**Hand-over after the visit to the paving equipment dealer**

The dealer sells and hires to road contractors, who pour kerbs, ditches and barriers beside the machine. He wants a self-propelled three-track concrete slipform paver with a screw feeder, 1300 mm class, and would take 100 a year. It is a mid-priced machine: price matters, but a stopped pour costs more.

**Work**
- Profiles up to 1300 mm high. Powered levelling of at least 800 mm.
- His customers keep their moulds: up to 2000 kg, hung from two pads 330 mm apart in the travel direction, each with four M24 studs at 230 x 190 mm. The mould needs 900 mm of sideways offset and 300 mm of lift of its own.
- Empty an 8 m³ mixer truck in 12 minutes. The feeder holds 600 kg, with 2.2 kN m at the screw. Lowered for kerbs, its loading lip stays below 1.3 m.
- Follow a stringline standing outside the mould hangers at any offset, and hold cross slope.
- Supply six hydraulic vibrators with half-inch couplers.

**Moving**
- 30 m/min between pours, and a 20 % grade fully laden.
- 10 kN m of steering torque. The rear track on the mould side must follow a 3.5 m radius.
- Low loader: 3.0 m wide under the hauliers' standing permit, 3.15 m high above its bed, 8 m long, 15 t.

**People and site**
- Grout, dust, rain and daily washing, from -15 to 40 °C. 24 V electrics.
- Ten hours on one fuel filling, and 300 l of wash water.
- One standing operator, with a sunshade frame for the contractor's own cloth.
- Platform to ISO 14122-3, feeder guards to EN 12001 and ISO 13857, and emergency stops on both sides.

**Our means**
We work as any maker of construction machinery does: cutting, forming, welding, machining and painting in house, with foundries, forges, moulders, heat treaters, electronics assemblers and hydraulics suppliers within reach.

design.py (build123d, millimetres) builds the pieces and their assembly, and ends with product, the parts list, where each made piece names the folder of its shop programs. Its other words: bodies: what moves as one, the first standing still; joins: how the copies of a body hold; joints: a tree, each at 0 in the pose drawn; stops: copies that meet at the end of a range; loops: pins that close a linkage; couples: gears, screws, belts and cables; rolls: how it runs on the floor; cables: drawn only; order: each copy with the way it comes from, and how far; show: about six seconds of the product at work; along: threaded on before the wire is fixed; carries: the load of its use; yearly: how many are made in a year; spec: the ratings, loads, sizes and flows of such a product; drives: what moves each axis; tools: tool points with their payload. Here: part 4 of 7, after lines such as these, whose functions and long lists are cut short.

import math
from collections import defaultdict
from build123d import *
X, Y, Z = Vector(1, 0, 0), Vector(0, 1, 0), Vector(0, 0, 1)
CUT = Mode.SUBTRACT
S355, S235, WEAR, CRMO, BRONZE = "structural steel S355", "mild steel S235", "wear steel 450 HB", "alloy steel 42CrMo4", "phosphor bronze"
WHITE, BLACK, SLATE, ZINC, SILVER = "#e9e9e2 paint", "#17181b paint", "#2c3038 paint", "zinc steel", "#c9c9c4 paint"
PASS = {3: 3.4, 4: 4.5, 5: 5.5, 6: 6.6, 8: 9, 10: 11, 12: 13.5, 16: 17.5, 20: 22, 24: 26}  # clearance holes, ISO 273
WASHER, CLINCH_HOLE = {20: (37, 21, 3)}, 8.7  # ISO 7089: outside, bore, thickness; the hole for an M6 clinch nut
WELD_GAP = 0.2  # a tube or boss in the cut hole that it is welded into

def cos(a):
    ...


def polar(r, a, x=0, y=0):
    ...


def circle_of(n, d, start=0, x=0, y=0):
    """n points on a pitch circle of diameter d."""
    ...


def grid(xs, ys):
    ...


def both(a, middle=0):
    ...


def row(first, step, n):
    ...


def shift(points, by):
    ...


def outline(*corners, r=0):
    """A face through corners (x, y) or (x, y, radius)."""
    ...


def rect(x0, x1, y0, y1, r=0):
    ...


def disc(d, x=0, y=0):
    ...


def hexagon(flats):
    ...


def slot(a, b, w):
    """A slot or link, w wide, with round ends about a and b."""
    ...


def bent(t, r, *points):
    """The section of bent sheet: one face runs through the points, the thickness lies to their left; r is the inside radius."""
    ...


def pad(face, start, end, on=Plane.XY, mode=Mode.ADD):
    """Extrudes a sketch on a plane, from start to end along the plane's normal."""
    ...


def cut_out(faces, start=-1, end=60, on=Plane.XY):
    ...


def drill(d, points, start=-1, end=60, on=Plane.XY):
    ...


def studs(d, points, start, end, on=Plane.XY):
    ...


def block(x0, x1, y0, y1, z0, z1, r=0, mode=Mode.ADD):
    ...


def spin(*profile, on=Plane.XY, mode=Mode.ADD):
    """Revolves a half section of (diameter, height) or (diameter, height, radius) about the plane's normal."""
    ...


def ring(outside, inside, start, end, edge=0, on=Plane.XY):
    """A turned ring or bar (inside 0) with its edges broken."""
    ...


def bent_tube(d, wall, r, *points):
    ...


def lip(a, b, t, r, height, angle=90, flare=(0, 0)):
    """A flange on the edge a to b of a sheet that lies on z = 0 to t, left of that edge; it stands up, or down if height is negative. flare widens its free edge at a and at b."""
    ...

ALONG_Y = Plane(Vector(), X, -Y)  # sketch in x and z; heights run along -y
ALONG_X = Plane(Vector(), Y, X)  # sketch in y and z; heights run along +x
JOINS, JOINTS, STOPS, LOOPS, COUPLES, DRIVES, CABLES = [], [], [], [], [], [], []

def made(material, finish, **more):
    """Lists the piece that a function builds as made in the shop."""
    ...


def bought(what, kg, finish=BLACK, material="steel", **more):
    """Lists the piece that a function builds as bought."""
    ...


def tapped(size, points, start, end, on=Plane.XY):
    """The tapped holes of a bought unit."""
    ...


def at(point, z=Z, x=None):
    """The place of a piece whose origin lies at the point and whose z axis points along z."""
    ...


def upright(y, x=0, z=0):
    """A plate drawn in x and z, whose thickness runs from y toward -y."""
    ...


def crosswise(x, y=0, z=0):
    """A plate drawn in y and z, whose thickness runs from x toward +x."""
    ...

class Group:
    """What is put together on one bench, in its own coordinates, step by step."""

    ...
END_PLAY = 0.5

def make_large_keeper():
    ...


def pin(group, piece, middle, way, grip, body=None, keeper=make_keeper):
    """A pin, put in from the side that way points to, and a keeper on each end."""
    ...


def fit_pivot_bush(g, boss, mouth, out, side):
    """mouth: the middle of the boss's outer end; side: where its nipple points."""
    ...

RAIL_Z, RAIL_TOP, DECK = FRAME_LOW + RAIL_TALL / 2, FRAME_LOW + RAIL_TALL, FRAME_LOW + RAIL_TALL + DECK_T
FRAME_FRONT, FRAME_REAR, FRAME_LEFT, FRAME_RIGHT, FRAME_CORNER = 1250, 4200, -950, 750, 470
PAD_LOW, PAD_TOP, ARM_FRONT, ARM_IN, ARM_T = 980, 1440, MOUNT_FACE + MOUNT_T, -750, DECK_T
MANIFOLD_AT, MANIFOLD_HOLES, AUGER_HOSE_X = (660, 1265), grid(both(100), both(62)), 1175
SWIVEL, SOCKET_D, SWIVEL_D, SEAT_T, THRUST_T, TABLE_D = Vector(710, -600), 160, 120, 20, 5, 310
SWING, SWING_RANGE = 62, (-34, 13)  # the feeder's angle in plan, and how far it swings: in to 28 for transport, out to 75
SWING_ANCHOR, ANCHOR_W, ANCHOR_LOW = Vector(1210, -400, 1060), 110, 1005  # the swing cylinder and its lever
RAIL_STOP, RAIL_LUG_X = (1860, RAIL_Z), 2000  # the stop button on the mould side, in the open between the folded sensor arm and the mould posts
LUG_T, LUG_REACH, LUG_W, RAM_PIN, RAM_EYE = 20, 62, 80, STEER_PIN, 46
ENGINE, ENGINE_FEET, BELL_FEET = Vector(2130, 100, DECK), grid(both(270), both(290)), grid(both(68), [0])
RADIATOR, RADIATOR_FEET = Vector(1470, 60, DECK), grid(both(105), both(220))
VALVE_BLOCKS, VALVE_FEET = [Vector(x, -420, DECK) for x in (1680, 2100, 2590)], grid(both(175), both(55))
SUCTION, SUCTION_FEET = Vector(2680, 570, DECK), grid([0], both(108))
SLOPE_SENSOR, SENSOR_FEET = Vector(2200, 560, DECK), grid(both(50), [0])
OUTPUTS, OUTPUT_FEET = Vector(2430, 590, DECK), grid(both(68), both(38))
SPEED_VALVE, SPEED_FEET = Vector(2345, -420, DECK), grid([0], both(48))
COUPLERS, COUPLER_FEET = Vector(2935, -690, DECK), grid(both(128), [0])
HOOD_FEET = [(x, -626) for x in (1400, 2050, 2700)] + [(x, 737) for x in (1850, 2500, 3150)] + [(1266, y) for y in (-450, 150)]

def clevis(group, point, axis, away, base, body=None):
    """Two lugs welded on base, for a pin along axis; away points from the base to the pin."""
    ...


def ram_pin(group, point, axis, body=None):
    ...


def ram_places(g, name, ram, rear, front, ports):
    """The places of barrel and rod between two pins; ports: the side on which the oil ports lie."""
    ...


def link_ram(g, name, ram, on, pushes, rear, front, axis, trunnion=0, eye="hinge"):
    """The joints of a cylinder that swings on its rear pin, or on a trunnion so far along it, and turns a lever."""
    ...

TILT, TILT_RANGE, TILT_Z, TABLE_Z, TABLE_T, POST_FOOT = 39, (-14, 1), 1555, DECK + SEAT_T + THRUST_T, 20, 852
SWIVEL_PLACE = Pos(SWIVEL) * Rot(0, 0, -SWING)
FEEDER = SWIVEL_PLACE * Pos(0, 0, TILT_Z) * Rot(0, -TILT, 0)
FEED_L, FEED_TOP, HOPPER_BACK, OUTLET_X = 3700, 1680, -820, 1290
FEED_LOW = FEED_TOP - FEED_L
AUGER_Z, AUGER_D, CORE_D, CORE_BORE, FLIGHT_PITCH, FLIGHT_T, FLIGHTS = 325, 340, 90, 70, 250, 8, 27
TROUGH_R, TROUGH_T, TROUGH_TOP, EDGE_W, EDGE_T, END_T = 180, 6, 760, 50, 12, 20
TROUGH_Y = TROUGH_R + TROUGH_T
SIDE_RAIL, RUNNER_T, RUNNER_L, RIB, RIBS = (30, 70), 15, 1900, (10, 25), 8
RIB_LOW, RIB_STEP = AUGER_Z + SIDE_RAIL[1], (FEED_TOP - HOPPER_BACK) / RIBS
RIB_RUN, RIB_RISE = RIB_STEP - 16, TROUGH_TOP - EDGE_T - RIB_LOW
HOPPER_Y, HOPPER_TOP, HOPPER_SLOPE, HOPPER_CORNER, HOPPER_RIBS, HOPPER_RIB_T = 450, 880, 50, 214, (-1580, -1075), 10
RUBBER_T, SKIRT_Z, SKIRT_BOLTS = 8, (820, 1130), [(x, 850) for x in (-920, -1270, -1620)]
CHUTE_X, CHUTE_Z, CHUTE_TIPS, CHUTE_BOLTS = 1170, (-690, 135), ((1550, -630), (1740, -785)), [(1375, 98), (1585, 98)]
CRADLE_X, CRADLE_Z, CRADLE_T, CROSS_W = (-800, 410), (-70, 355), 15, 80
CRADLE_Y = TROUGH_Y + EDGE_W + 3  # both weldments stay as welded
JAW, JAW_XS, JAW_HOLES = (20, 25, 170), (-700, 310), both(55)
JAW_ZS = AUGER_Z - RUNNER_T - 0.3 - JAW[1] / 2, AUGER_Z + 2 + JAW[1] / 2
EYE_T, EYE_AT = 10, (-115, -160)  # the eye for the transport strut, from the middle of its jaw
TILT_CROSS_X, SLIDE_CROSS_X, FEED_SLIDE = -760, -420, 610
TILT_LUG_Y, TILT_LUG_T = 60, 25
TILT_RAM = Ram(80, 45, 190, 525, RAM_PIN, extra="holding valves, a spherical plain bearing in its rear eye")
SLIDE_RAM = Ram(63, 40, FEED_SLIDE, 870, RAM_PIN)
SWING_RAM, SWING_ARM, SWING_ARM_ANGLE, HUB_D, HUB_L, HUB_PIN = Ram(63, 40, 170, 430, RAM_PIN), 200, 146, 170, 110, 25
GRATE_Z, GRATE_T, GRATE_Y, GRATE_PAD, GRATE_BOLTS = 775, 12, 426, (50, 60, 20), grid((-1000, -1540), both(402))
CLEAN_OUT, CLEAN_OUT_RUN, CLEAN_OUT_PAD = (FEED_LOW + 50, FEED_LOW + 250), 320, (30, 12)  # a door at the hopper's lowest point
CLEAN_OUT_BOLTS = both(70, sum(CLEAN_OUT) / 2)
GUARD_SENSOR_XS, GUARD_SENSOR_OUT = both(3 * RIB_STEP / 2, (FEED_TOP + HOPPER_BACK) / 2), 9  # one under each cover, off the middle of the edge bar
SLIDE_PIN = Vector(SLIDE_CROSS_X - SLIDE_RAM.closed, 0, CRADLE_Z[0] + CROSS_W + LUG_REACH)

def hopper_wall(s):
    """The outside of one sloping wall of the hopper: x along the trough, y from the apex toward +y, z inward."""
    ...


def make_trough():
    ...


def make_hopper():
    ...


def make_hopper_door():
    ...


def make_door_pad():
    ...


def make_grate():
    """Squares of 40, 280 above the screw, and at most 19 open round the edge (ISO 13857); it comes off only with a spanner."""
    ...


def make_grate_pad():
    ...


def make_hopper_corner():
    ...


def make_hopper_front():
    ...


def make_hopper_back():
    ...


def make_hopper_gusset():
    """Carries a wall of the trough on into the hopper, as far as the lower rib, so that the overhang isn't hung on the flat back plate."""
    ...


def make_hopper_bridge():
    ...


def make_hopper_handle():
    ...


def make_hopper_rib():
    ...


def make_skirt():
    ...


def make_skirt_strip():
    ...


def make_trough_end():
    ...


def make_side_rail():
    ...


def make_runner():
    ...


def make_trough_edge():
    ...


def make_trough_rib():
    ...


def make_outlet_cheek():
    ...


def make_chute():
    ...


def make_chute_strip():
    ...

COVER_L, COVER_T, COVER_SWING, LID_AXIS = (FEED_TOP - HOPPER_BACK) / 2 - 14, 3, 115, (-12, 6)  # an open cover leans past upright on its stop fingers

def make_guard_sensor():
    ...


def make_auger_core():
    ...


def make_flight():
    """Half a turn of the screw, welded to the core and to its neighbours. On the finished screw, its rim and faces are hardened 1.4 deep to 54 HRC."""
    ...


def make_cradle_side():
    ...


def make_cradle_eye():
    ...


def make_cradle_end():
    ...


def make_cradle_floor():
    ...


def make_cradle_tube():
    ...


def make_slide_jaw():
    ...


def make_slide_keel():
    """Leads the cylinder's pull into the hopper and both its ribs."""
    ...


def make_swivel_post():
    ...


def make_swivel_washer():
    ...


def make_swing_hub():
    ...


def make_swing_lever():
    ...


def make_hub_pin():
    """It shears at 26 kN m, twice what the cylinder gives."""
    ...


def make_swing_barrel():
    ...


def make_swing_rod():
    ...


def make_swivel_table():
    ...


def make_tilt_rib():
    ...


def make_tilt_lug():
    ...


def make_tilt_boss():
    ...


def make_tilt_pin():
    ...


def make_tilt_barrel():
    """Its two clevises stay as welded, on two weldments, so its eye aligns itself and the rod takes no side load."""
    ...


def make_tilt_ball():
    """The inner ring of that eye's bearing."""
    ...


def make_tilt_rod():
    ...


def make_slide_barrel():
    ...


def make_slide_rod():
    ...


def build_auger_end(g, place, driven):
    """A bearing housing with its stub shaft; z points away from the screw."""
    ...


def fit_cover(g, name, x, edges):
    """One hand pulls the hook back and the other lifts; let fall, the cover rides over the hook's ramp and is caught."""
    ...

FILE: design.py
def build_trough():
    g = Group("trough", FEEDER, "feeder slide")
    trough = g.put(make_trough, Location())
    back = g.put(make_hopper_back, crosswise(HOPPER_BACK - TROUGH_T), -X, weld=trough)
    hopper = g.put(make_hopper, Location(), -X, weld=back)
    front = g.put(make_hopper_front, crosswise(FEED_LOW - END_T), -X, weld=hopper)
    end = g.put(make_trough_end, crosswise(FEED_TOP), X, weld=trough)
    ribs = g.put(make_hopper_rib, [crosswise(x) for x in HOPPER_RIBS], -Z, weld=hopper)
    edges = []
    for s in (-1, 1):
        along, out = Vector(1, s).normalized(), Vector(-1, s).normalized()
        g.put(make_hopper_corner, at(Vector(FEED_LOW, s * (HOPPER_Y - TROUGH_T - HOPPER_CORNER)) + out * (TROUGH_T / 2), along.cross(Z), along), out, weld=front)
        g.put(make_hopper_gusset, upright(s * (TROUGH_Y - TROUGH_T / 2)), Z, 700, weld=[hopper, back])
        g.put(make_door_pad, hopper_wall(s).location * Pos(0, s * CLEAN_OUT_RUN, TROUGH_T), Z, weld=hopper)
        g.put(make_grate_pad, [Pos(x, y, GRATE_Z) * Rot(0, 0, 90 - 90 * s) for x, y in GRATE_BOLTS if y * s > 0], Z, weld=hopper)
        lay = lambda y, z: at((HOPPER_BACK, s * (TROUGH_Y + y), z), X)
        rail = g.put(make_side_rail, lay(SIDE_RAIL[0] / 2, AUGER_Z + SIDE_RAIL[1] / 2), s * Y, weld=[trough, end])
        g.put(make_runner, lay(EDGE_W / 2, AUGER_Z - RUNNER_T / 2), s * Y, weld=rail)
        edges.append(g.put(make_trough_edge, lay(EDGE_W / 2, TROUGH_TOP - EDGE_T / 2), s * Y, weld=[trough, end]))
        for k, middle in enumerate(row(HOPPER_BACK + RIB_STEP / 2, RIB_STEP, RIBS)):
            way = Vector(RIB_RUN * (1 if k % 2 else -1), 0, RIB_RISE)
            g.put(make_trough_rib, at((middle - way.X / 2, s * (TROUGH_Y + RIB[1] / 2), RIB_LOW), way, Y.cross(way) * math.copysign(1, way.X)), s * Y, weld=trough)
        g.put(make_outlet_cheek, upright(s * (TROUGH_Y + TROUGH_T / 2) + TROUGH_T / 2), -Z, weld=[rail, end])
    g.put(make_slide_keel, [upright(y + LUG_T / 2) for y in both((RAM_EYE + LUG_T) / 2)], -Z, weld=[hopper, *ribs])

    screw = Group("screw", FEEDER * at((FEED_LOW + FEED_L / 2, 0, AUGER_Z), X, Z), "auger")
    core, last = screw.put(make_auger_core, Location()), []
    for k in range(FLIGHTS):
        turn = Rot(0, 0, 90 + 180 * k)
        last = [screw.put(make_flight, Pos(0, 0, 35 - FEED_L / 2 + k * FLIGHT_PITCH / 2) * turn, X * (1 if k % 2 else -1), 250, weld=[core, *last])]
    g.take(screw, Z, 900)
    build_auger_end(g, at((FEED_LOW - END_T, 0, AUGER_Z), -X, Z), False)
    build_auger_end(g, at((FEED_TOP + END_T, 0, AUGER_Z), X, Z), True)
    bridge = g.put(make_hopper_bridge, crosswise(HOPPER_BACK), weld=back)
    for tag, x in zip(("lower", "upper"), both(COVER_L / 2 + 2, (FEED_TOP + HOPPER_BACK) / 2)):
        fit_cover(g, f"{tag} cover", x, edges)
    g.put(make_hopper_handle, Pos(HOPPER_BACK + TROUGH_T / 2, 0, HOPPER_TOP + 20), weld=bridge)
    g.put(make_guard_sensor, [Pos(x, TROUGH_Y + EDGE_W / 2 + GUARD_SENSOR_OUT, TROUGH_TOP - 1) for x in GUARD_SENSOR_XS], -Z, 30)
    g.put(make_hopper_door, Location(), -Z)
    for s in (-1, 1):
        g.screws(12, 25, hopper_wall(s).location * at((0, 0, -TROUGH_T), -Z), grid(CLEAN_OUT_BOLTS, [-s * CLEAN_OUT_RUN]))
    g.put(make_grate, Pos(0, 0, GRATE_Z))
    g.screws(12, 30, Pos(0, 0, GRATE_Z + GRATE_T), GRATE_BOLTS)
    g.put(make_skirt, Location())
    for s in (-1, 1):
        y = s * (HOPPER_Y - TROUGH_T - RUBBER_T - 2.5)
        g.put(make_skirt_strip, upright(y + 2.5, 0, SKIRT_BOLTS[0][1]), -s * Y, 100)
        face, spots = at((0, y - s * 2.5, SKIRT_BOLTS[0][1]), -s * Y, X), [(x, 0) for x, _ in SKIRT_BOLTS]
        g.screws(8, 30, face, spots)
        g.nuts_behind(8, face, spots, 5 + RUBBER_T + TROUGH_T)
    g.joint("auger", "hinge", g.body, (FEED_TOP, 0, AUGER_Z), -X)  # turning this way, the right-hand flights lift the concrete
    return g

def fit_feeder(machine):
    swivel, lever = Group("swivel", SWIVEL_PLACE, "feeder swing"), Rot(0, 0, SWING_ARM_ANGLE)
    table = swivel.put(make_swivel_table, Pos(0, 0, TABLE_Z))
    post = swivel.put(make_swivel_post, lever * Pos(0, 0, POST_FOOT), -Z, weld=table)
    foot_pin = Vector(0, 0, POST_FOOT - LUG_REACH)
    clevis(swivel, foot_pin, Y, -Z, post)
    bosses = []
    for s in (-1, 1):
        lug = swivel.put(make_tilt_lug, upright(s * (TILT_LUG_Y + TILT_LUG_T / 2) + TILT_LUG_T / 2, 0, TILT_Z), weld=table)
        bosses.append(swivel.put(make_tilt_boss, at((0, s * TILT_LUG_Y, TILT_Z), s * Y, -Z), s * Y, weld=lug))
        swivel.put(make_tilt_rib, at(Vector(), s * X, s * Y), s * Y, weld=[table, lug])
    for s, boss in zip((-1, 1), bosses):
        fit_pivot_bush(swivel, boss, (0, s * (CRADLE_Y - END_PLAY), TILT_Z), s * Y, -Z)
    machine.put(make_swivel_washer, Pos(SWIVEL + Z * (DECK + SEAT_T)))
    machine.take(swivel, Z, 800)
    swivel.steps = machine.steps
    arm = Group("swing lever", SWIVEL_PLACE * lever * Pos(0, 0, SWING_ANCHOR.Z), swivel.body)
    hub = arm.put(make_swing_hub, Location())
    for s in (-1, 1):
        arm.put(make_swing_lever, Pos(0, 0, s * (RAM_EYE + LUG_T) / 2 - LUG_T / 2), s * Z, weld=hub)
    machine.take(arm, -Z, 420)
    arm.steps, tip = machine.steps, (arm.place * Pos(SWING_ARM, 0, 0)).position
    arm.put(make_hub_pin, at(Vector(), Y), Y, 200, press=[hub, post])
    rear, front = ram_places(machine, "swing", SWING_RAM, SWING_ANCHOR, tip, Z.cross(SWING_ANCHOR - tip))
    barrel = machine.put(make_swing_barrel, rear, Y, 200, "swing barrel")
    rod = machine.put(make_swing_rod, front, body="swing rod", along_with=True)
    ram_pin(machine, SWING_ANCHOR, -Z)
    ram_pin(machine, tip, -Z, swivel.body)
    swivel.joint(swivel.body, "hinge", "frame", (0, 0, TABLE_Z), -Z, SWING_RANGE)
    link_ram(machine, "swing", SWING_RAM, "frame", swivel.body, SWING_ANCHOR, tip, Z)
    DRIVES.append({"joint": swivel.body, "by": [barrel, rod], "rated": 6000, "peak": 7100, "speed": 5, "brake": True})  # 39 kN of pull on a lever of 183; a full feeder on a 25 % grade asks 4700

    g = Group("cradle", FEEDER, "feeder tilt")
    sides = g.put(make_cradle_side, [upright(y + CRADLE_T / 2) for y in both(CRADLE_Y + CRADLE_T / 2)])
    tubes = g.put(make_cradle_tube, [at((x, -CRADLE_Y, CRADLE_Z[0] + CROSS_W / 2), Y) for x in (TILT_CROSS_X, SLIDE_CROSS_X)], -Z, weld=sides)
    end = g.put(make_cradle_end, crosswise(CRADLE_X[1] - CRADLE_T), X, weld=sides)
    g.put(make_cradle_floor, Pos(0, 0, CRADLE_Z[0]), -Z, weld=[*sides, end])
    tilt_pin, rear_pin = Vector(TILT_CROSS_X, 0, CRADLE_Z[0] - LUG_REACH), Vector(SLIDE_CROSS_X, 0, CRADLE_Z[0] + CROSS_W + LUG_REACH)
    clevis(g, tilt_pin, Y, -Z, tubes[0])
    clevis(g, rear_pin, Y, Z, tubes[1])
    trough = build_trough()
    rear, front = ram_places(g, "slide", SLIDE_RAM, rear_pin, SLIDE_PIN, -Z)
    barrel = g.put(make_slide_barrel, rear)
    rod = g.put(make_slide_rod, front, body=trough.body, along_with=True)
    ram_pin(g, rear_pin, Y)
    for z in JAW_ZS:
        if z > AUGER_Z:
            g.take(trough, Z, 900)
        for s in (-1, 1):
            g.put(make_slide_jaw, [at((x, s * (CRADLE_Y - JAW[0] / 2), z), X) for x in JAW_XS], Z, 100)
            for x in JAW_XS:
                eye = EYE_T * (x == JAW_XS[0] and z < AUGER_Z)
                if eye:
                    g.put(make_cradle_eye, upright(s * (CRADLE_Y + CRADLE_T + eye / 2) + eye / 2, x, z), s * Y, 100)
                g.screws(10, 30 + eye, at((x, s * (CRADLE_Y + CRADLE_T + eye), z), s * Y, X), grid(JAW_HOLES, [0]))
    ram_pin(g, SLIDE_PIN, Y, trough.body)
    g.put(make_chute, Location(), -Z, 200, trough.body)
    for s in (-1, 1):
        y, z = s * (TROUGH_Y + TROUGH_T + RUBBER_T + 2.5), CHUTE_BOLTS[0][1]
        g.put(make_chute_strip, upright(y + 2.5, 0, z), s * Y, 100, trough.body)
        face, spots = at((0, y + s * 2.5, z), s * Y, X), [(x, 0) for x, _ in CHUTE_BOLTS]
        g.screws(12, 35, face, spots, body=trough.body)
        g.nuts_behind(12, face, spots, 5 + RUBBER_T + TROUGH_T, trough.body)
    machine.take(g, Z, 2500)
    g.steps = machine.steps
    pin(g, make_tilt_pin, Vector(), Y, 2 * (CRADLE_Y + CRADLE_T), keeper=make_large_keeper)
    g.joint(g.body, "hinge", swivel.body, (0, 0, 0), -Y, TILT_RANGE)
    g.joint(trough.body, "slide", g.body, SLIDE_PIN, X, (-FEED_SLIDE, 0))
    DRIVES.append({"joint": trough.body, "by": [barrel, rod], "rated": 30000, "peak": 37000, "speed": 60, "brake": True})

    top_pin = (Pos(0, 0, TILT_Z) * Rot(0, -TILT, 0) * Pos(tilt_pin)).position
    rear, front = ram_places(swivel, "tilt", TILT_RAM, top_pin, foot_pin, Y.cross(foot_pin - top_pin))
    barrel = swivel.put(make_tilt_barrel, rear, Y.cross(foot_pin - top_pin), 200, "tilt barrel")
    rod = swivel.put(make_tilt_rod, front, body="tilt rod", along_with=True)
    swivel.put(make_tilt_ball, at(top_pin, Y), body=g.body, along_with=True)
    ram_pin(swivel, top_pin, -Y, g.body)
    ram_pin(swivel, foot_pin, -Y)
    link_ram(swivel, "tilt", TILT_RAM, g.body, swivel.body, top_pin, foot_pin, Y, eye="ball")
    DRIVES.append({"joint": g.body, "by": [barrel, rod], "rated": 30000, "peak": 45000, "speed": 3, "brake": True})


# ---------------------------------------------------------------- power unit

CRANK_Z, MOUNT_H, BELL_T, ENGINE_FOOT_T, FLYWHEEL_FACE = 310, 55, 5, 20, 430
PUMP_HOLES, TAIL_PUMP_HOLES, PUMP_L = grid(both(90.5), [CRANK_Z]), grid([0], both(73, CRANK_Z)), 290  # SAE C and SAE B two-bolt flanges, ISO 3019-1
SECTIONS, WORK_PORTS, MAIN_PORT = row(-112.5, 45, 6), ((105, 78), (145, 138)), Vector(128, 26, 222)
BULKHEAD_X, COLLAR, AIR_WAY = 1356, (-275, 250, 70, 960), (-255, 230, 90, 940)  # the fan draws only from the grille in front of the bulkhead
COOLER_PORTS, SUCTION_Z, SUCTION_OUT = grid((-215, -105), [960]), 140, 100  # above the deck; how far the filter's ports stand out
STACK_AT, STACK_D, INTAKE_AT, OUTPUT_PLUG_Z, SPEED_COIL_Z = (2250, 330), 76, (2620, 215), 62, 125
STACK_FOOT, STACK_FLANGE_D, STACK_FLANGE_T, STACK_HOLES = 1040, 132, 8, circle_of(4, 108, 45)  # riser and stack stand on the engine, and rock with it
STACK_WAY, UPSTAND_H, RAIN_GAP, RAIN_COLLAR_T = 150, 15, 25, 6  # 37 of room all round in the roof: the engine may roll 1.8 degrees
EXHAUST_OUTLET = STACK_AT[0] - ENGINE.X, STACK_AT[1] - ENGINE.Y


@bought("diesel engine, four cylinders, 3.6 l, turbocharged, 92 kW at 2200 r/min, with fan, 24 V starter, alternator, exhaust treatment with outlet flange and gasket, and pump coupling", 470, "#3a3d42 paint", "cast iron", threads=tapped(16, PUMP_HOLES, FLYWHEEL_FACE, FLYWHEEL_FACE - 30, ALONG_X) + tapped(8, shift(STACK_HOLES, EXHAUST_OUTLET), STACK_FOOT, STACK_FOOT - 14))
def make_engine():
    with BuildPart() as p:
        pad(outline((-130, 40, 30), (130, 40, 30), (150, 190), (205, 220), (205, 400), (150, 460), (150, 690), (115, 700), (105, 790, 25), (-105, 790, 25), (-115, 700), (-150, 690), (-150, 460), (-205, 400), (-205, 220), (-150, 190)), -350, 310, ALONG_X)
        studs(450, [(0, CRANK_Z)], 310, FLYWHEEL_FACE, ALONG_X)  # SAE 3 flywheel housing
        for x, y in ENGINE_FEET:
            s = math.copysign(1, y)
            pad(outline((s * 190, 300), (s * 245, 300), (s * 245, MOUNT_H + ENGINE_FOOT_T), (y + s * 40, MOUNT_H + ENGINE_FOOT_T), (y + s * 40, MOUNT_H), (s * 220, MOUNT_H), (s * 190, 230)), *both(35, x), ALONG_X)
        studs(170, [(0, CRANK_Z), (0, 520)], -400, -350, ALONG_X)  # crank and fan pulleys
        studs(110, [(0, 520)], -500, -400, ALONG_X)
        for a in row(0, 360 / 7, 7):
            pad(outline(*[polar(r, a + da, 0, 520) for r, da in ((50, -22), (255, -15), (255, 15), (50, 22))]), -495, -470, ALONG_X)
        studs(140, [(-215, 560)], -350, -170, ALONG_X)  # alternator
        studs(110, [(-240, 370)], 70, 310, ALONG_X)  # starter
        studs(70, [(175, 600)], -280, 250, ALONG_X)  # exhaust manifold
        studs(170, [(250, 640)], -20, 160, ALONG_X)  # turbocharger
        studs(230, [(EXHAUST_OUTLET[1], 830)], -330, 220, ALONG_X)  # exhaust treatment
        studs(STACK_D, [EXHAUST_OUTLET], 900, STACK_FOOT)
        studs(STACK_FLANGE_D, [EXHAUST_OUTLET], STACK_FOOT - 14, STACK_FOOT)
        studs(90, grid((-90, 30), [-190]), 470, 640)  # fuel and oil filters
        drill(PASS[16], ENGINE_FEET, 0, 90)
        drill(STACK_D - 5, [EXHAUST_OUTLET], 950, STACK_FOOT)
        drill(8, shift(STACK_HOLES, EXHAUST_OUTLET), STACK_FOOT - 14, STACK_FOOT)
        drill(127, [(0, CRANK_Z)], FLYWHEEL_FACE - 14, FLYWHEEL_FACE, ALONG_X)
        drill(16, PUMP_HOLES, FLYWHEEL_FACE - 30, FLYWHEEL_FACE, ALONG_X)
    return p.part


@bought("bell mount 100 x 55, rubber in steel, captive, M16, 250 kg", 1.3, "#303030 paint", threads=tapped(16, [(0, 0)], MOUNT_H, MOUNT_H - 28))
def make_engine_mount():
    with BuildPart() as p:
        pad(slot(*BELL_FEET, 40), 0, BELL_T)
        spin((0, 0), (100, 0), (100, BELL_T), (84, 10), (66, MOUNT_H - 6), (70, MOUNT_H - 6), (70, MOUNT_H), (16, MOUNT_H), (16, MOUNT_H - 28), (0, MOUNT_H - 28))
        drill(PASS[12], BELL_FEET, 0, BELL_T)
    return p.part


@bought("load-sensing piston pump 71 cm3, 250 bar, SAE C flange, with through drive", 42, threads=tapped(12, TAIL_PUMP_HOLES, PUMP_L, PUMP_L - 24, ALONG_X))
def make_main_pump():
    with BuildPart() as p:
        studs(126.9, [(0, CRANK_Z)], -12, 0, ALONG_X)
        pad(slot(*PUMP_HOLES, 44), 0, 20, ALONG_X)
        pad(rect(*both(68), *both(95, CRANK_Z), 30), 0, PUMP_L, ALONG_X)
        block(70, 210, *both(30), CRANK_Z + 95, CRANK_Z + 150, 6)  # load-sensing regulator
        drill(PASS[16], PUMP_HOLES, 0, 20, ALONG_X)
        drill(101.6, [(0, CRANK_Z)], PUMP_L - 11, PUMP_L, ALONG_X)
        drill(12, TAIL_PUMP_HOLES, PUMP_L - 24, PUMP_L, ALONG_X)
    return p.part


@bought("load-sensing piston pump 45 cm3, 250 bar, SAE B flange", 24)
def make_tail_pump():
    with BuildPart() as p:
        studs(101.5, [(0, CRANK_Z)], -9, 0, ALONG_X)
        pad(slot(*TAIL_PUMP_HOLES, 36), 0, 16, ALONG_X)
        pad(rect(*both(80), *both(55, CRANK_Z), 26), 0, 230, ALONG_X)
        block(25, 135, 80, 125, *both(26, CRANK_Z))
        drill(PASS[12], TAIL_PUMP_HOLES, 0, 16, ALONG_X)
    return p.part


@bought("cooling pack: radiator and charge air cooler for 92 kW and oil cooler 25 kW with thermal bypass, with fan cowl and sealing collar", 92, material="aluminium")
def make_radiator():
    with BuildPart() as p:
        for y in both(220):
            block(*both(125), *both(25, y), 0, 12)
        block(*both(70), *both(280), 12, 1000, 12)
        cut_out([rect(*both(245), z, z + 12) for z in row(110, 40, 21)], -70, -62, ALONG_X)
        pad(Face(rect(*COLLAR, 10).outer_wire(), [rect(*AIR_WAY).outer_wire()]), BULKHEAD_X + 1 - RADIATOR.X, -70, ALONG_X)
        studs(560, [(ENGINE.Y - RADIATOR.Y, 520)], 70, 200, ALONG_X)
        drill(530, [(ENGINE.Y - RADIATOR.Y, 520)], 70, 200, ALONG_X)
        studs(50, [(0, 0)], 1000, 1030)
        studs(52, COOLER_PORTS, 70, 110, ALONG_X)
        drill(PASS[12], RADIATOR_FEET, 0, 12)
    return p.part


@bought("proportional load-sensing valve block, six sections of 80 l/min, with relief valve, coils 24 V 1.2 A", 46, "#4a4d52 paint", "cast iron")
def make_valve_block():
    with BuildPart() as p:
        block(*both(195), *both(75), 0, 14)
        block(*both(155), *both(55), 14, 200)
        cut_out([rect(x - 1, x + 1, 14, 200) for x in row(-135, 45, 7)], 52, 55, ALONG_Y)
        studs(38, grid(SECTIONS, (70, 140)), 55, 115, ALONG_Y)  # coils
        for y, z in WORK_PORTS:  # elbows
            studs(24, grid(SECTIONS, [z + 12]), -y - 12, -55, ALONG_Y)
        studs(34, grid(both(MAIN_PORT.X), both(MAIN_PORT.Y)), 200, MAIN_PORT.Z)  # pressure and tank
        block(*both(30), *both(16), 200, MAIN_PORT.Z, 4)  # socket
        drill(PASS[12], VALVE_FEET, 0, 14)
    return p.part


@bought("suction filter 400 l/min, 100 um, with bypass and self-sealing valve; inlet 80, outlets 63 and 50", 14, "#20458c paint")
def make_suction_filter():
    with BuildPart() as p:
        block(*both(35), *both(126), 0, 10)
        spin((0, 10), (170, 10), (170, 400), (184, 400), (184, 440, 10), (0, 440))
        studs(96, [(0, SUCTION_Z)], 0, SUCTION_OUT, ALONG_X)
        studs(68, [(0, CRANK_Z)], 0, SUCTION_OUT, ALONG_X)
        studs(80, [(0, CRANK_Z)], 0, SUCTION_OUT, ALONG_Y)
        drill(PASS[12], SUCTION_FEET, 0, 10)
    return p.part


@bought("cross-slope sensor, CAN, 24 V", 1.2, "#d9a514 paint", "aluminium")
def make_slope_sensor():
    with BuildPart() as p:
        block(*both(62), *both(35), 0, 6, 6)
        block(*both(36), *both(35), 6, 60, 6)
        drill(PASS[8], SENSOR_FEET, 0, 6)
    return p.part


@bought("sealed output module 24 V, CAN, 8 current-controlled valve outputs of 2 A", 0.7, "#b9bcc0 paint", "aluminium")
def make_output_module():
    with BuildPart() as p:
        block(*both(80), *both(52), 0, 6, 8)
        block(*both(54), *both(52), 6, 40, 6)
        for x in both(26):  # its plugs
            block(*both(20, x), *both(16), 40, OUTPUT_PLUG_Z, 3)
        drill(PASS[8], OUTPUT_FEET, 0, 6)
    return p.part


@bought("two-speed pilot valve: 3/2 cartridge in a manifold with three outlets, 35 bar, coil 24 V 0.8 A", 1.4, "#4a4d52 paint")
def make_speed_valve():
    with BuildPart() as p:
        block(*both(25), *both(60), 0, 6, 6)
        block(*both(25), *both(34), 6, 66)
        ring(38, 0, 66, SPEED_COIL_Z, 2)
        drill(PASS[8], SPEED_FEET, 0, 6)
    return p.part


@bought("vibrator manifold with six proportional flow valves 24 V 0.8 A and six pairs of 1/2 inch quick couplers and caps", 12, "#7c2a26 paint")
def make_vibrator_manifold():
    with BuildPart() as p:
        block(*both(148), *both(25), 0, 10)
        block(-105, 105, 10, 25, 10, 90)
        block(*both(105), -20, 25, 90, 230)
        studs(30, grid(row(-85, 34, 6), (128, 192)), 20, 62, ALONG_Y)
        drill(PASS[12], COUPLER_FEET, 0, 10)
    return p.part


@bought("bulkhead manifold, five ports and two couplers", 7, ZINC)
def make_hose_manifold():
    with BuildPart() as p:
        pad(rect(*both(118), *both(78), 6), 0, 10)
        block(*both(85), *both(70), 10, 70)
        studs(24, grid(row(-68, 34, 5), [32]), 70, 100)
        studs(38, grid(both(38), [-28]), 70, 125)
        drill(PASS[10], MANIFOLD_HOLES, 0, 10)
    return p.part


def fit_power_unit(g):
    unit, base = Group("engine", Pos(ENGINE)), Pos(ENGINE)
    unit.put(make_engine, Location())
    unit.put(make_main_pump, Pos(FLYWHEEL_FACE, 0, 0), X)
    unit.screws(16, 45, crosswise(FLYWHEEL_FACE + 20), PUMP_HOLES, "ISO4762")
    unit.put(make_tail_pump, Pos(FLYWHEEL_FACE + PUMP_L, 0, 0), X)
    unit.screws(12, 35, crosswise(FLYWHEEL_FACE + PUMP_L + 16), TAIL_PUMP_HOLES, "ISO4762")
    g.put(make_engine_mount, [base * Pos(*p) for p in ENGINE_FEET])
    g.screws(12, 20, base * Pos(0, 0, BELL_T), [(x + a, y + b) for x, y in ENGINE_FEET for a, b in BELL_FEET])
    g.take(unit)
    g.screws(16, 40, base * Pos(0, 0, MOUNT_H + ENGINE_FOOT_T), ENGINE_FEET)
    g.put(make_radiator, Pos(RADIATOR))
    g.path(X * -80, Z * 1200)  # its cowl goes over the fan
    g.screws(12, 30, Pos(RADIATOR + Z * 12), RADIATOR_FEET)
    for piece, place, feet, foot in [(make_suction_filter, SUCTION, SUCTION_FEET, 10), (make_vibrator_manifold, COUPLERS, COUPLER_FEET, 10), *[(make_valve_block, v, VALVE_FEET, 14) for v in VALVE_BLOCKS]]:
        g.put(piece, Pos(place), Z, 1100)
        g.screws(12, 30, Pos(place + Z * foot), feet)
    for piece, place, feet in ((make_slope_sensor, SLOPE_SENSOR, SENSOR_FEET), (make_output_module, OUTPUTS, OUTPUT_FEET), (make_speed_valve, SPEED_VALVE, SPEED_FEET)):
        g.put(piece, Pos(place), Z, 1100)
        g.screws(8, 25, Pos(place + Z * 6), feet, travel=1100)
    screw_on(g, make_stop_station, upright(FRAME_LEFT, *RAIL_STOP), STOP_HOLES, 6, 5, 16)
    face = upright(ARM_IN - ARM_T, *MANIFOLD_AT)
    g.put(make_hose_manifold, face, -Y)
    g.screws(10, 25, face * Pos(0, 0, 10), MANIFOLD_HOLES)


# ---------------------------------------------------------------- hood, oil tank and console

SHEET, BEND_R, DOOR_GAP = 3, 4, 3
HOOD_FRONT, HOOD_BACK, HOOD_LEFT, HOOD_RIGHT, HOOD_TOP, HOOD_INSET, HOOD_SLOPE = 1290, 2810, -602, 714, 2620, 230, 40
HOOD_CORNER, HOOD_FLANGE = 455, 34
HOOD_EAVE = HOOD_TOP - (HOOD_INSET - 3) * math.tan(math.radians(HOOD_SLOPE)) - SHEET * cos(HOOD_SLOPE)
BODY_REAR, OIL_RIGHT, TANK_T, DESK_X, DESK_LOW = 3290, -150, 5, 2950, 2390
DESK = at((BODY_REAR, 0, DESK_LOW), (HOOD_TOP - DESK_LOW, 0, BODY_REAR - DESK_X), Y)  # y runs up the slope
DESK_L = math.hypot(BODY_REAR - DESK_X, HOOD_TOP - DESK_LOW)
SIDE_DOOR, SMALL_DOOR, ENGINE_DOOR = (1380, 1980, 1560, 2390), (2320, 2730, 1540, 2390), (2040, 2740, 1530, 2300)
INTAKE, SERVICE, LAP = (-550, 145, 1490, 2370), (10, 640, 1880, 2200), 26  # openings behind screwed panels
LOCKS = {"side": [335], "small": [-265], "engine": both(250), "cabinet": [-70]}  # heights above each door's middle
LOCK_W, LOCK_HOLES, BACKSET, THROW, STOP_LAP, HINGE_Z, DOOR_SWING = 96, grid([0], both(56)), 68, 14, 12, 9, 95
GAUGE_HOLES, GAUGE_PAD_T, FILLER_HOLES, FILLER_RING_T = grid([0], both(95)), 12, circle_of(4, 110, 45), 8
HATCH_D, HATCH_BORE, HATCH_HOLES, HATCH_RING_T, GASKET_T, GASKET_SQUEEZE = 345, 270, circle_of(8, 310, 22.5), 15, 3, 0.6
PANEL_AT, PANEL_HOLES, STOP_HOLES = (240, DESK_L / 2), grid(both(305), both(150)), grid([0], both(48))
STOP_ON_DESK, STOP_ON_SIDES = (640, DESK_L / 2), ((215, 1640), (1890, 1640))
CONTROLLER_AT, CONTROLLER_HOLES, SAFETY_AT, SAFETY_HOLES = (490, 2080), grid(both(115), both(70)), (295, 2080), grid([0], both(68))
BOX_AT, BOX, BOX_WALL, BOX_HOLES, LID_HOLES = (125, 2068), (176, 150, 56), 3, grid(both(76), both(88)), grid(both(96), both(50))
BOARD_UP, BOARD, BOARD_HOLES, BOARD_POST = 18, (150, 100, 1.6), grid(both(69), both(44)), 10  # the board in its box
TRAY_X, TRAY_Z, BULKHEAD_HOLE = 3200, (1962, 2190), (-420, 1860)
HORN_AT, HORN_HOLES, HORN_D, HORN_FOOT_T, HORN_H = (-480, 2080), grid(both(58), [0]), 90, 4, 42  # on the bulkhead, behind the intake's slots
CLEANER_AT, CLEANER_FEET, CLEANER_Z, VIBRATOR_HOSE = (2620, -250), grid(both(150), both(110)), 150, (2770, 1490)
TERMINALS = {"supply": -50, "valves": -24, "starter": -1, "lamps": 20, "controls": 35, "key": 50}  # along the board's lower edge
OIL_GAUGE, OIL_HATCH, OIL_FILLER, RETURN_FILTER = (3130, 2430), (3060, 1990), (3160, -300), (2925, -470)
FILTER_BORE, FILTER_RING_T, FILTER_HOLES, FILTER_PORT, RETURN_HOLE = 132, 15, circle_of(4, 170, 45), Vector(0, 125, 85), (2895, -45)
SUCTION_X, SUCTION_BORE, SUCTION_PAD_T, SUCTION_HOLES, STOP_VALVE_L = 3060, 76, 20, grid(both(53.2), both(31)), 130  # SAE 3 inch flange, ISO 6162-1
OUTLET_D, OUTLET_L, OUTLET_OUT, DRAINS, OIL_DRAIN = 22, 40, 35, grid((2870, 2930), [2080]), (-440, DECK + 26)  # the pumps' case drains and the tank's own
COCK_L, COCK_GRIP = 80, 16
VENT_D, VENT_PITCH, VENT_ROW = 11, 18, 15  # the small door's staggered holes
SEAM, SEAM_HOLES = (HOOD_BACK - 45, HOOD_BACK + 15, 1530, 2590), grid([HOOD_BACK - 20], row(1560, 200, 6))


def door_opening(door):
    return rect(*door, 8)


def lock_cuts(half, heights):
    """For the paddle latches near a door's edge at x = -half."""
    x, w = BACKSET - half, LOCK_W / 2 + 0.5
    cut_out([rect(*both(w, x), *both(w, y), 8) for y in heights])
    drill(PASS[6], [(x + a, y + b) for y in heights for a, b in LOCK_HOLES])


def door_shape(door, locks):
    """A flush door about its own middle; its hinges are on the side +x."""
    w, h = (door[1] - door[0]) / 2 - DOOR_GAP, (door[3] - door[2]) / 2 - DOOR_GAP
    pad(rect(-w, w, -h, h, 6), 0, SHEET)
    lock_cuts(w, locks)


def grille(x0, x1, y0, y1, pitch, long, wide=10):
    """Rows of upright slots, too narrow for a finger."""
    columns, rows = int((x1 - x0) // pitch) + 1, round((y1 - y0) / long)
    cut_out([rect(*both(wide / 2, x), y + 6, y + long - 6) for x in row(x0, pitch, columns) for y in row(y0, long, rows)])


def rim_holes(opening):
    """The screws of a panel that laps over an opening."""
    a, b, low, high = opening
    return grid((a - LAP / 2, (a + b) / 2, b + LAP / 2), (low - LAP / 2, high + LAP / 2))


def panel_shape(opening):
    a, b, low, high = opening
    pad(rect(a - LAP, b + LAP, low - LAP, high + LAP, 10), 0, SHEET)
    drill(PASS[6], rim_holes(opening))


def seen_from_front(opening):
    return -opening[1], -opening[0], *opening[2:]


@made(S235, WHITE)
def make_side_door():
    with BuildPart() as p:
        door_shape(SIDE_DOOR, LOCKS["side"])
    return p.part


@made(S235, WHITE)
def make_small_door():
    with BuildPart() as p:
        door_shape(SMALL_DOOR, LOCKS["small"])
        drill(VENT_D, [(x, y) for k, y in enumerate(row(-160, VENT_ROW, 32)) for x in row(25 + k % 2 * VENT_PITCH / 2, VENT_PITCH, 6 - k % 2)])
    return p.part


@made(S235, WHITE)
def make_engine_door():
    with BuildPart() as p:
        door_shape(ENGINE_DOOR, LOCKS["engine"])
        grille(-130, 200, -230, 230, 22, 115)
    return p.part


@made(S235, WHITE)
def make_intake_panel():
    """0.35 m2 of slots for the radiator. It is screwed on, since the feeder leaves no room for a door."""
    a, b, low, high = seen_from_front(INTAKE)
    with BuildPart() as p:
        panel_shape((a, b, low, high))
        grille(a + 12, b - 10, low + 5, high - 5, 16, 174)
    return p.part


@made(S235, WHITE)
def make_service_panel():
    """Behind it lie the fuses and the controller's plugs."""
    with BuildPart() as p:
        panel_shape(SERVICE)
    return p.part


@made(S235, WHITE)
def make_door_stop():
    with BuildPart() as p:
        pad(bent(SHEET, BEND_R, (60, -40), (60, 0), (-60, 0), (-60, -40)), -22, STOP_LAP, ALONG_X)
    return p.part


PADDLE, DOOR_HINGE = "paddle latch 96 x 96 with spring bolt and key lock", "weld-on friction hinge 80 with stop, 4 N m"  # a pair holds a door open on a 20 % grade
BOLT_Z, BOLT_TAIL, BOLT_CATCH, BOLT_BEVEL = (-21, -2 * SHEET - 0.3), 10, 8, 12


@bought(PADDLE, 0.45, "#2a2a2c paint", "zinc", threads=tapped(6, LOCK_HOLES, -SHEET, -SHEET - 12))
def make_door_lock():
    with BuildPart() as p:
        block(*both(50), *both(65), -27, -SHEET, 8)
        block(*both(LOCK_W / 2), *both(LOCK_W / 2), -SHEET, 2, 8)
        block(-30, -8, *both(34), -2, 2, 5, CUT)  # for the fingers
        cut_out([rect(-BOLT_TAIL - 10, THROW - BOLT_TAIL, *both(14.2)), rect(-51, 0, *both(10.2))], BOLT_Z[0] - 0.2, BOLT_Z[1] + 0.2)
        drill(6, LOCK_HOLES, -SHEET - 12, -SHEET)
    return p.part


@bought(PADDLE, 0.08, ZINC)
def make_lock_bolt():
    tip, (low, high) = STOP_LAP - BACKSET - DOOR_GAP - BOLT_CATCH, BOLT_Z  # the stop meets its bevel 4 short of the root
    with BuildPart() as p:
        pad(outline((tip, high), (tip, high - 1), (tip + BOLT_BEVEL, low), (-BOLT_TAIL, low), (-BOLT_TAIL, high)), *both(10), ALONG_Y)
        block(-BOLT_TAIL - 10, -BOLT_TAIL, *both(14), low, high)
    return p.part


@bought(DOOR_HINGE, 0.12, WHITE)
def make_door_hinge_base():
    with BuildPart() as p:
        block(3, 22, *both(40), 0, 3)
        for y in (-40, 20.2):
            pad(outline((3, 3), (12, 3), (7, HINGE_Z + 7, 6), (-7, HINGE_Z + 7, 6), (-7, 3, 4)), y, y + 19.8, ALONG_Y)
        studs(8, [(0, HINGE_Z)], *both(40), ALONG_Y)
    return p.part


@bought(DOOR_HINGE, 0.08, WHITE)
def make_door_hinge_leaf():
    finger = polar(10, DOOR_SWING - math.degrees(math.asin((HINGE_Z - 6) / 10)), 0, HINGE_Z)
    with BuildPart() as p:
        block(-22, -3, *both(20), 0, 3)
        pad(outline((-10, 3), (-3, 3), (-3, HINGE_Z), (-6, HINGE_Z)), *both(20), ALONG_Y)
        studs(12.6, [(0, HINGE_Z)], *both(20), ALONG_Y)
        pad(slot((0, HINGE_Z), finger, 6), *both(20), ALONG_Y)
        drill(8.2, [(0, HINGE_Z)], *both(20), ALONG_Y)
    return p.part


def foot_flange(a, b):
    """The outward flange by which a wall, drawn along x and up y, is screwed to the deck."""
    lip((a, DECK + BEND_R + SHEET), (b, DECK + BEND_R + SHEET), SHEET, BEND_R, HOOD_FLANGE + SHEET)


def foot_holes(xs, out):
    drill(PASS[8], [(x, SHEET + out) for x in xs], -DECK - 10, -DECK + 1, ALONG_Y)


def stop_holes(x, y, on=Plane.XY):
    drill(CLINCH_HOLE, shift(STOP_HOLES, (x, y)), -5, 5, on)
    drill(22, [(x, y)], -5, 5, on)  # for the leads, from the gland in the station's back


WALL_LOW = DECK + BEND_R + SHEET


@made(S235, WHITE)
def make_hood_left():
    with BuildPart() as p:
        pad(outline((HOOD_FRONT, WALL_LOW), (HOOD_BACK, WALL_LOW), (HOOD_BACK, HOOD_TOP - SHEET), (HOOD_FRONT + HOOD_INSET + 2, HOOD_TOP - SHEET), (HOOD_FRONT + 3, HOOD_EAVE - 1), (HOOD_FRONT, HOOD_EAVE - 1)), 0, SHEET)
        foot_flange(HOOD_FRONT, HOOD_BACK)
        foot_holes([x for x, y in HOOD_FEET if y < HOOD_LEFT], HOOD_LEFT - HOOD_FEET[0][1])
        cut_out([door_opening(SIDE_DOOR), door_opening(SMALL_DOOR)])
        drill(48, [VIBRATOR_HOSE])
        drill(CLINCH_HOLE, SEAM_HOLES)
    return p.part


@made(S235, WHITE)
def make_seam_strip():
    """Covers the gap between the hood and the oil tank."""
    with BuildPart() as p:
        pad(rect(*SEAM, 4), 0, SHEET)
        drill(PASS[6], SEAM_HOLES)
    return p.part


@made(S235, WHITE)
def make_hood_right():
    """Seen from outside, so x runs forward."""
    front = HOOD_FRONT + HOOD_CORNER
    with BuildPart() as p:
        pad(outline((-BODY_REAR, WALL_LOW), (-front, WALL_LOW), (-front, HOOD_EAVE), (-HOOD_BACK - 1, HOOD_EAVE), (-HOOD_BACK - 1, HOOD_TOP), (-DESK_X, HOOD_TOP), (-BODY_REAR, DESK_LOW)), 0, SHEET)
        foot_flange(-BODY_REAR + 70, -front - 30)
        foot_holes([-x for x, y in HOOD_FEET if y > HOOD_RIGHT], HOOD_FEET[3][1] - HOOD_RIGHT)
        cut_out([door_opening((-ENGINE_DOOR[1], -ENGINE_DOOR[0], *ENGINE_DOOR[2:]))])
        stop_holes(-STOP_ON_SIDES[1][0], STOP_ON_SIDES[1][1])
    return p.part


@made(S235, WHITE)
def make_hood_front():
    """Seen from outside, so x runs to the left side."""
    right, left = HOOD_CORNER - HOOD_RIGHT, -HOOD_LEFT - SHEET
    with BuildPart() as p:
        pad(rect(right, left, WALL_LOW, HOOD_EAVE), 0, SHEET)
        foot_flange(right + 20, left)
        foot_holes([-y for x, y in HOOD_FEET if x < HOOD_FRONT], HOOD_FRONT - HOOD_FEET[-1][0])
        cut_out([door_opening(seen_from_front(INTAKE))])
        drill(CLINCH_HOLE, rim_holes(seen_from_front(INTAKE)))
        stop_holes(-STOP_ON_SIDES[0][0], STOP_ON_SIDES[0][1])
    return p.part


@made(S235, WHITE)
def make_hood_corner():
    with BuildPart() as p:
        pad(rect(*both((HOOD_CORNER - SHEET) * math.sqrt(2) / 2), DECK, HOOD_EAVE), 0, SHEET)
    return p.part


@made(S235, WHITE)
def make_bulkhead():
    left, right = HOOD_LEFT + SHEET, HOOD_RIGHT - HOOD_CORNER + BULKHEAD_X - HOOD_FRONT - SHEET * (2 + cos(45))
    with BuildPart() as p:
        pad(outline((left, DECK + 25), (right, DECK + 25), (right, HOOD_EAVE - 5), (right - 90, HOOD_EAVE + 42), (left, HOOD_EAVE + 42)), 0, SHEET)
        cut_out([Pos(RADIATOR.Y, DECK) * rect(*AIR_WAY, 8)])
        drill(48, [BULKHEAD_HOLE])
        drill(CLINCH_HOLE, shift(HORN_HOLES, HORN_AT))
    return p.part


@made(S235, WHITE)
def make_hood_roof():
    r, fall = 6, HOOD_INSET - 3
    back = (r + SHEET) * math.tan(math.radians(HOOD_SLOPE / 2))
    inset, hip = HOOD_INSET + back - SHEET, math.tan(math.radians(22.5))
    x, y = HOOD_FRONT + inset, HOOD_RIGHT - inset
    corners = [Vector(HOOD_BACK, y), Vector(HOOD_FRONT + HOOD_CORNER + inset * hip, y), Vector(x, HOOD_RIGHT - HOOD_CORNER - inset * hip), Vector(x, HOOD_LEFT)]
    flare = (fall - 4) * hip
    with BuildPart() as p:
        pad(outline(*[(c.X, c.Y) for c in corners], (HOOD_BACK, HOOD_LEFT)), 0, SHEET)
        for a, b, wide in zip(corners, corners[1:], ((0, flare), (flare, flare), (flare, 0))):
            gap = (b - a).normalized()
            lip(tuple(a + gap * bool(wide[0])), tuple(b - gap * bool(wide[1])), SHEET, r, -fall / cos(HOOD_SLOPE), HOOD_SLOPE, wide)
        drill(STACK_WAY, [STACK_AT])
        drill(110, [INTAKE_AT])
        drill(CLINCH_HOLE, shift(CLEANER_FEET, CLEANER_AT))
    return p.part


@made(S235, WHITE)
def make_hood_gusset():
    """Closes the step between the roof's slope and the console."""
    with BuildPart() as p:
        pad(outline((HOOD_RIGHT - SHEET, HOOD_EAVE - 30), (HOOD_RIGHT - SHEET, HOOD_TOP - SHEET), (HOOD_RIGHT - HOOD_INSET - 40, HOOD_TOP - SHEET)), 0, SHEET)
    return p.part


@made(S235, WHITE)
def make_console():
    with BuildPart() as p:
        pad(bent(SHEET, BEND_R, (BODY_REAR, DECK), (BODY_REAR, DESK_LOW), (DESK_X, HOOD_TOP), (HOOD_BACK, HOOD_TOP)), -HOOD_RIGHT + SHEET, -OIL_RIGHT - 2, ALONG_Y)
        desk = Plane(DESK)
        cut_out([rect(*both(280, PANEL_AT[0]), *both(135, PANEL_AT[1]), 10)], -5, 1, desk)
        drill(CLINCH_HOLE, shift(PANEL_HOLES, PANEL_AT), -5, 1, desk)
        stop_holes(*STOP_ON_DESK, desk)
        drill(62, [RETURN_HOLE], HOOD_TOP - 5, HOOD_TOP + 1)
        cut_out([door_opening(SERVICE)], BODY_REAR - 5, BODY_REAR + 1, ALONG_X)
        drill(CLINCH_HOLE, rim_holes(SERVICE), BODY_REAR - 5, BODY_REAR + 1, ALONG_X)
    return p.part


@made(S235, WHITE)
def make_electrics_tray():
    wall, (left, right) = BODY_REAR - SHEET, (SERVICE[0] - LAP, SERVICE[1] + LAP)
    with BuildPart() as p:
        pad(bent(SHEET, BEND_R, (wall, left), (TRAY_X, left), (TRAY_X, right), (wall, right)), *TRAY_Z)
        drill(CLINCH_HOLE, shift(CONTROLLER_HOLES, CONTROLLER_AT) + shift(SAFETY_HOLES, SAFETY_AT) + shift(BOX_HOLES, BOX_AT), TRAY_X - 5, TRAY_X + 1, ALONG_X)
    return p.part


def terminal_height(name):
    """How far from the tray a lead leaves its plug on the board."""
    return BOARD_POST + BOARD[2] + (8 if name == "supply" else 5)

@bought("enclosure 176 x 150 x 60, IP67, with a gland plate for eight cables", 0.5, "#8d9094 plastic", "PC",
        threads=tapped(3, shift(BOARD_HOLES, (0, BOARD_UP)), BOARD_POST, 2) + tapped(6, LID_HOLES, BOX[2], BOX[2] - 16))
def make_fuse_box():
    w, h, deep = BOX[0] / 2, BOX[1] / 2, BOX[2]
    with BuildPart() as p:
        block(*both(w), *both(h), 0, deep, 6)
        block(*both(w), *both(h + 23), 0, 5, 6)
        block(*both(62), -h - 14, -h, 5, 32)  # the glands
        for x, y in LID_HOLES:
            pad(slot((x, y), (0.8 * x, y), 16), deep - 20, deep)
        block(*both(w - BOX_WALL), *both(h - BOX_WALL), BOX_WALL, deep, 3, CUT)
        studs(8, shift(BOARD_HOLES, (0, BOARD_UP)), BOX_WALL, BOARD_POST)
        for name, d in zip(TERMINALS, (14, 10, 10, 14, 7, 7)):
            drill(d, [(TERMINALS[name], terminal_height(name))], h - BOX_WALL, h + 14, ALONG_Y)
        drill(3, shift(BOARD_HOLES, (0, BOARD_UP)), 2, BOARD_POST)
        drill(6, LID_HOLES, deep - 16, deep)
        drill(PASS[6], BOX_HOLES, 0, 5)
    return p.part


@bought("clear lid with moulded gasket for the enclosure 176 x 150", 0.15, "clear", "PC")
def make_fuse_box_lid():
    with BuildPart() as p:
        block(*both(BOX[0] / 2 + 16), *both(BOX[1] / 2), 0, 4, 8)
        drill(PASS[6], LID_HOLES)
    return p.part


@bought("sealed safety relay 24 V, PL d: two stop channels with cross-fault check, two guard inputs, force-guided monitored contacts 25 A", 0.7, "#d9a514 plastic", "PBT-GF30")
def make_safety_relay():
    with BuildPart() as p:
        block(*both(20), *both(78), 0, 6, 6)
        block(*both(48), *both(55), 0, 52, 6)
        for x in both(31):  # its plugs
            block(*both(17, x), -80, -55, 16, 48)
        drill(PASS[6], SAFETY_HOLES, 0, 6)
    return p.part


@bought("operator panel 24 V, CAN: 7 inch display, key switch, ten toggle switches (one sprung, for the horn), six vibrator knobs, two gauges", 6, "#33363b plastic", "aluminium")
def make_operator_panel():
    with BuildPart() as p:
        block(*both(320), *both(165), 0, 4, 10)
        block(*both(275), *both(130), -55, 0, 10)
        block(-110, 110, 10, 150, 4, 26, 14)
        block(-80, 80, 32, 128, 23, 26, mode=CUT)
        studs(8, grid(row(-260, 42, 3), (10, 60, 110)) + [(0, -35)], 4, 30)
        studs(34, grid(row(-130, 52, 6), [-105]) + [(-235, -90)], 4, 28)
        studs(64, grid([225], (0, 90)), 4, 20)
        drill(PASS[6], PANEL_HOLES, 0, 4)
    return p.part


@bought("stop station: red mushroom button 40, latching, two normally closed contacts 24 V 6 A, IP67", 0.3, "#d22a1e plastic", "PC")
def make_stop_station():
    with BuildPart() as p:
        block(*both(22), *both(58), 0, 5, 6)
        block(*both(36), *both(36), 0, 55, 8)
        spin((0, 55), (24, 55), (24, 72), (40, 72), (40, 86, 7), (0, 88))
        drill(PASS[6], STOP_HOLES, 0, 5)
    return p.part


@bought("sealed disc horn 90, 24 V 1.5 A, 115 dB(A) at 2 m, on a sprung bracket, with a two-pin plug", 0.25)
def make_horn():
    with BuildPart() as p:
        pad(slot(*HORN_HOLES, 20), 0, HORN_FOOT_T)
        spin((0, HORN_FOOT_T), (56, HORN_FOOT_T), (60, 24), (HORN_D, 26), (HORN_D, 32), (64, 34), (64, HORN_H - 3), (0, HORN_H))
        block(*both(10), -HORN_D / 2, -26, 8, 22)  # its plug
        drill(PASS[6], HORN_HOLES, 0, HORN_FOOT_T)
    return p.part


@bought("sealed mobile controller 24 V, CAN, 36 current-controlled valve outputs", 2.2, "#b9bcc0 paint", "aluminium")
def make_controller():
    with BuildPart() as p:
        block(*both(127), *both(85), 0, 6, 8)
        block(*both(100), *both(85), 6, 48, 6)
        for x in both(48):
            block(*both(36, x), -110, -85, 10, 42)
        drill(PASS[6], CONTROLLER_HOLES, 0, 6)
    return p.part


@made("FR4", "green plastic")
def make_relay_board():
    with BuildPart() as p:
        pad(rect(*both(BOARD[0] / 2), *both(BOARD[1] / 2)), 0, BOARD[2])
        drill(3.2, BOARD_HOLES)
    return p.part


@bought("air cleaner 260 with cyclone pre-cleaner and bands", 11)
def make_air_cleaner():
    z = CLEANER_Z
    with BuildPart() as p:
        spin((0, -260), (76, -260), (76, -215), (250, -205, 14), (260, -190), (260, 170), (276, 170), (276, 240, 14), (120, 262), (0, 262), on=Plane((0, 0, z), X, -Y))
        for y in both(110):
            pad(outline((-168, 0), (168, 0), (168, 6), (110, 6), (80, 70), (-80, 70), (-110, 6), (-168, 6)), *both(20, y), ALONG_Y)
        spin((0, z + 100), (120, z + 100), (120, z + 140), (230, z + 148), (230, z + 215, 20), (0, z + 228), on=Plane((0, -110, 0)))
        drill(PASS[6], CLEANER_FEET, 0, 6)
    return p.part


STACK_WALL, STACK_R, STACK = 2.5, 150, [(0, 0, 2), (0, 0, 170), (-130, 0, 300)]  # within the transport height of 3000
RISER_TOP, RISER_FLANGE_T = HOOD_TOP + UPSTAND_H + RAIN_GAP, 12


@made(S235, "#2a2a2a paint")
def make_exhaust_stack():
    with BuildPart() as p:
        bent_tube(STACK_D, STACK_WALL, STACK_R, *STACK)
    return p.part


@made(S235, "#2a2a2a paint")
def make_stack_flange():
    with BuildPart() as p:
        pad(disc(STACK_FLANGE_D), 0, STACK_FLANGE_T)
        drill(STACK_D + WELD_GAP, [(0, 0)])
        drill(PASS[8], STACK_HOLES)
    return p.part


@made(S235, "#2a2a2a paint")
def make_exhaust_riser():
    with BuildPart() as p:
        ring(STACK_D, STACK_D - 2 * STACK_WALL, 2, RISER_TOP - DECK - STACK_FOOT - 2)
    return p.part


@made(S235, "#2a2a2a paint")
def make_riser_flange():
    with BuildPart() as p:
        ring(STACK_FLANGE_D, STACK_D + WELD_GAP, -RISER_FLANGE_T, 0)
        drill(8, STACK_HOLES, -RISER_FLANGE_T)
    return p.part


@made(S235, "#2a2a2a paint")
def make_rain_collar():
    """The stack's foot; it roofs the gap round the riser."""
    with BuildPart() as p:
        ring(STACK_WAY + 60, STACK_D + WELD_GAP, 0, RAIN_COLLAR_T)
        drill(PASS[8], STACK_HOLES)
    return p.part


@made(S235, WHITE)
def make_roof_upstand():
    with BuildPart() as p:
        ring(STACK_WAY + 8, STACK_WAY, 0, UPSTAND_H)
    return p.part


def tank_shell(*points):
    pad(bent(TANK_T, 5, *points), DECK + 8, HOOD_TOP - TANK_T)


@made(S235, WHITE)
def make_oil_tank_outer():
    with BuildPart() as p:
        tank_shell((HOOD_BACK + 2, HOOD_LEFT), (BODY_REAR, HOOD_LEFT), (BODY_REAR, OIL_RIGHT - TANK_T))
        drill(7, shift(GAUGE_HOLES, OIL_GAUGE), 500, 700, ALONG_Y)
        drill(HATCH_BORE, [OIL_HATCH], 500, 700, ALONG_Y)
        drill(OUTLET_D + WELD_GAP, [OIL_DRAIN], BODY_REAR - 10, BODY_REAR + 1, ALONG_X)
    return p.part


@made(S235, WHITE)
def make_oil_tank_inner():
    with BuildPart() as p:
        tank_shell((BODY_REAR, OIL_RIGHT), (HOOD_BACK + 2, OIL_RIGHT), (HOOD_BACK + 2, HOOD_LEFT + TANK_T))
        drill(SUCTION_BORE, [(SUCTION_X, DECK + SUCTION_Z)], 100, 200, ALONG_Y)
        drill(OUTLET_D + WELD_GAP, DRAINS, 100, 200, ALONG_Y)
    return p.part


@made(S235, WHITE)
def make_suction_pad():
    """Welded on inside and out; the tank's wall closes its screw holes."""
    with BuildPart() as p:
        block(*both(75), *both(66), 0, SUCTION_PAD_T, 20)
        drill(SUCTION_BORE, [(0, 0)])
        drill(16, SUCTION_HOLES)
    return p.part


@bought("suction stop valve DN 80 with SAE 3 inch flange, O-ring, hose tail and locking lever", 3.6, ZINC)
def make_stop_valve():
    with BuildPart() as p:
        block(*both(68), *both(62), 0, 22, 16)
        spin((0, 22), (92, 22), (92, STOP_VALVE_L - 40), (84, STOP_VALVE_L - 40), (84, STOP_VALVE_L), (0, STOP_VALVE_L))
        studs(26, [(0, 58)], -76, -40, ALONG_Y)
        block(-12, 12, 76, 82, 44, 200)
        drill(SUCTION_BORE, [(0, 0)], 0, STOP_VALVE_L)
        drill(PASS[16], SUCTION_HOLES, 0, 22)
    return p.part


@bought("ball cock with cutting-ring unions for 22 tube", 0.5, ZINC)
def make_tank_cock():
    """The nut of its first union closes the cutting ring on the tube's end, which lies at z = 0."""
    with BuildPart() as p:
        for z in (-COCK_GRIP, COCK_L - COCK_GRIP - 18):
            pad(hexagon(32), z, z + 18)
        block(*both(18), *both(18), 2, COCK_L - COCK_GRIP - 18)
        studs(12, [(0, 22)], 18, 30, ALONG_X)
        block(30, 34, *both(8), 12, COCK_L + 10)
        drill(OUTLET_D - 0.1, [(0, 0)], -COCK_GRIP, 0)
        drill(OUTLET_D - 6, [(0, 0)], 0, COCK_L)
    return p.part


@made(S235, WHITE)
def make_tank_outlet():
    with BuildPart() as p:
        ring(OUTLET_D, OUTLET_D - 6, 0, OUTLET_L)
    return p.part


def grommet_shape(hole, bore):
    spin((bore, -SHEET - 3), (hole + 1, -SHEET - 3), (hole + 5, -SHEET), (hole, -SHEET), (hole, 0), (hole + 8, 0), (hole + 6, 3), (bore, 3))


@bought("rubber grommet for a 48 hole in 3 sheet, bore 36", 0.02, "black rubber", "rubber EPDM")
def make_grommet():
    with BuildPart() as p:
        grommet_shape(48, 36)
    return p.part


@bought("rubber grommet for a 62 hole in 3 sheet, bore 50", 0.03, "black rubber", "rubber EPDM")
def make_large_grommet():
    with BuildPart() as p:
        grommet_shape(62, 50)
    return p.part
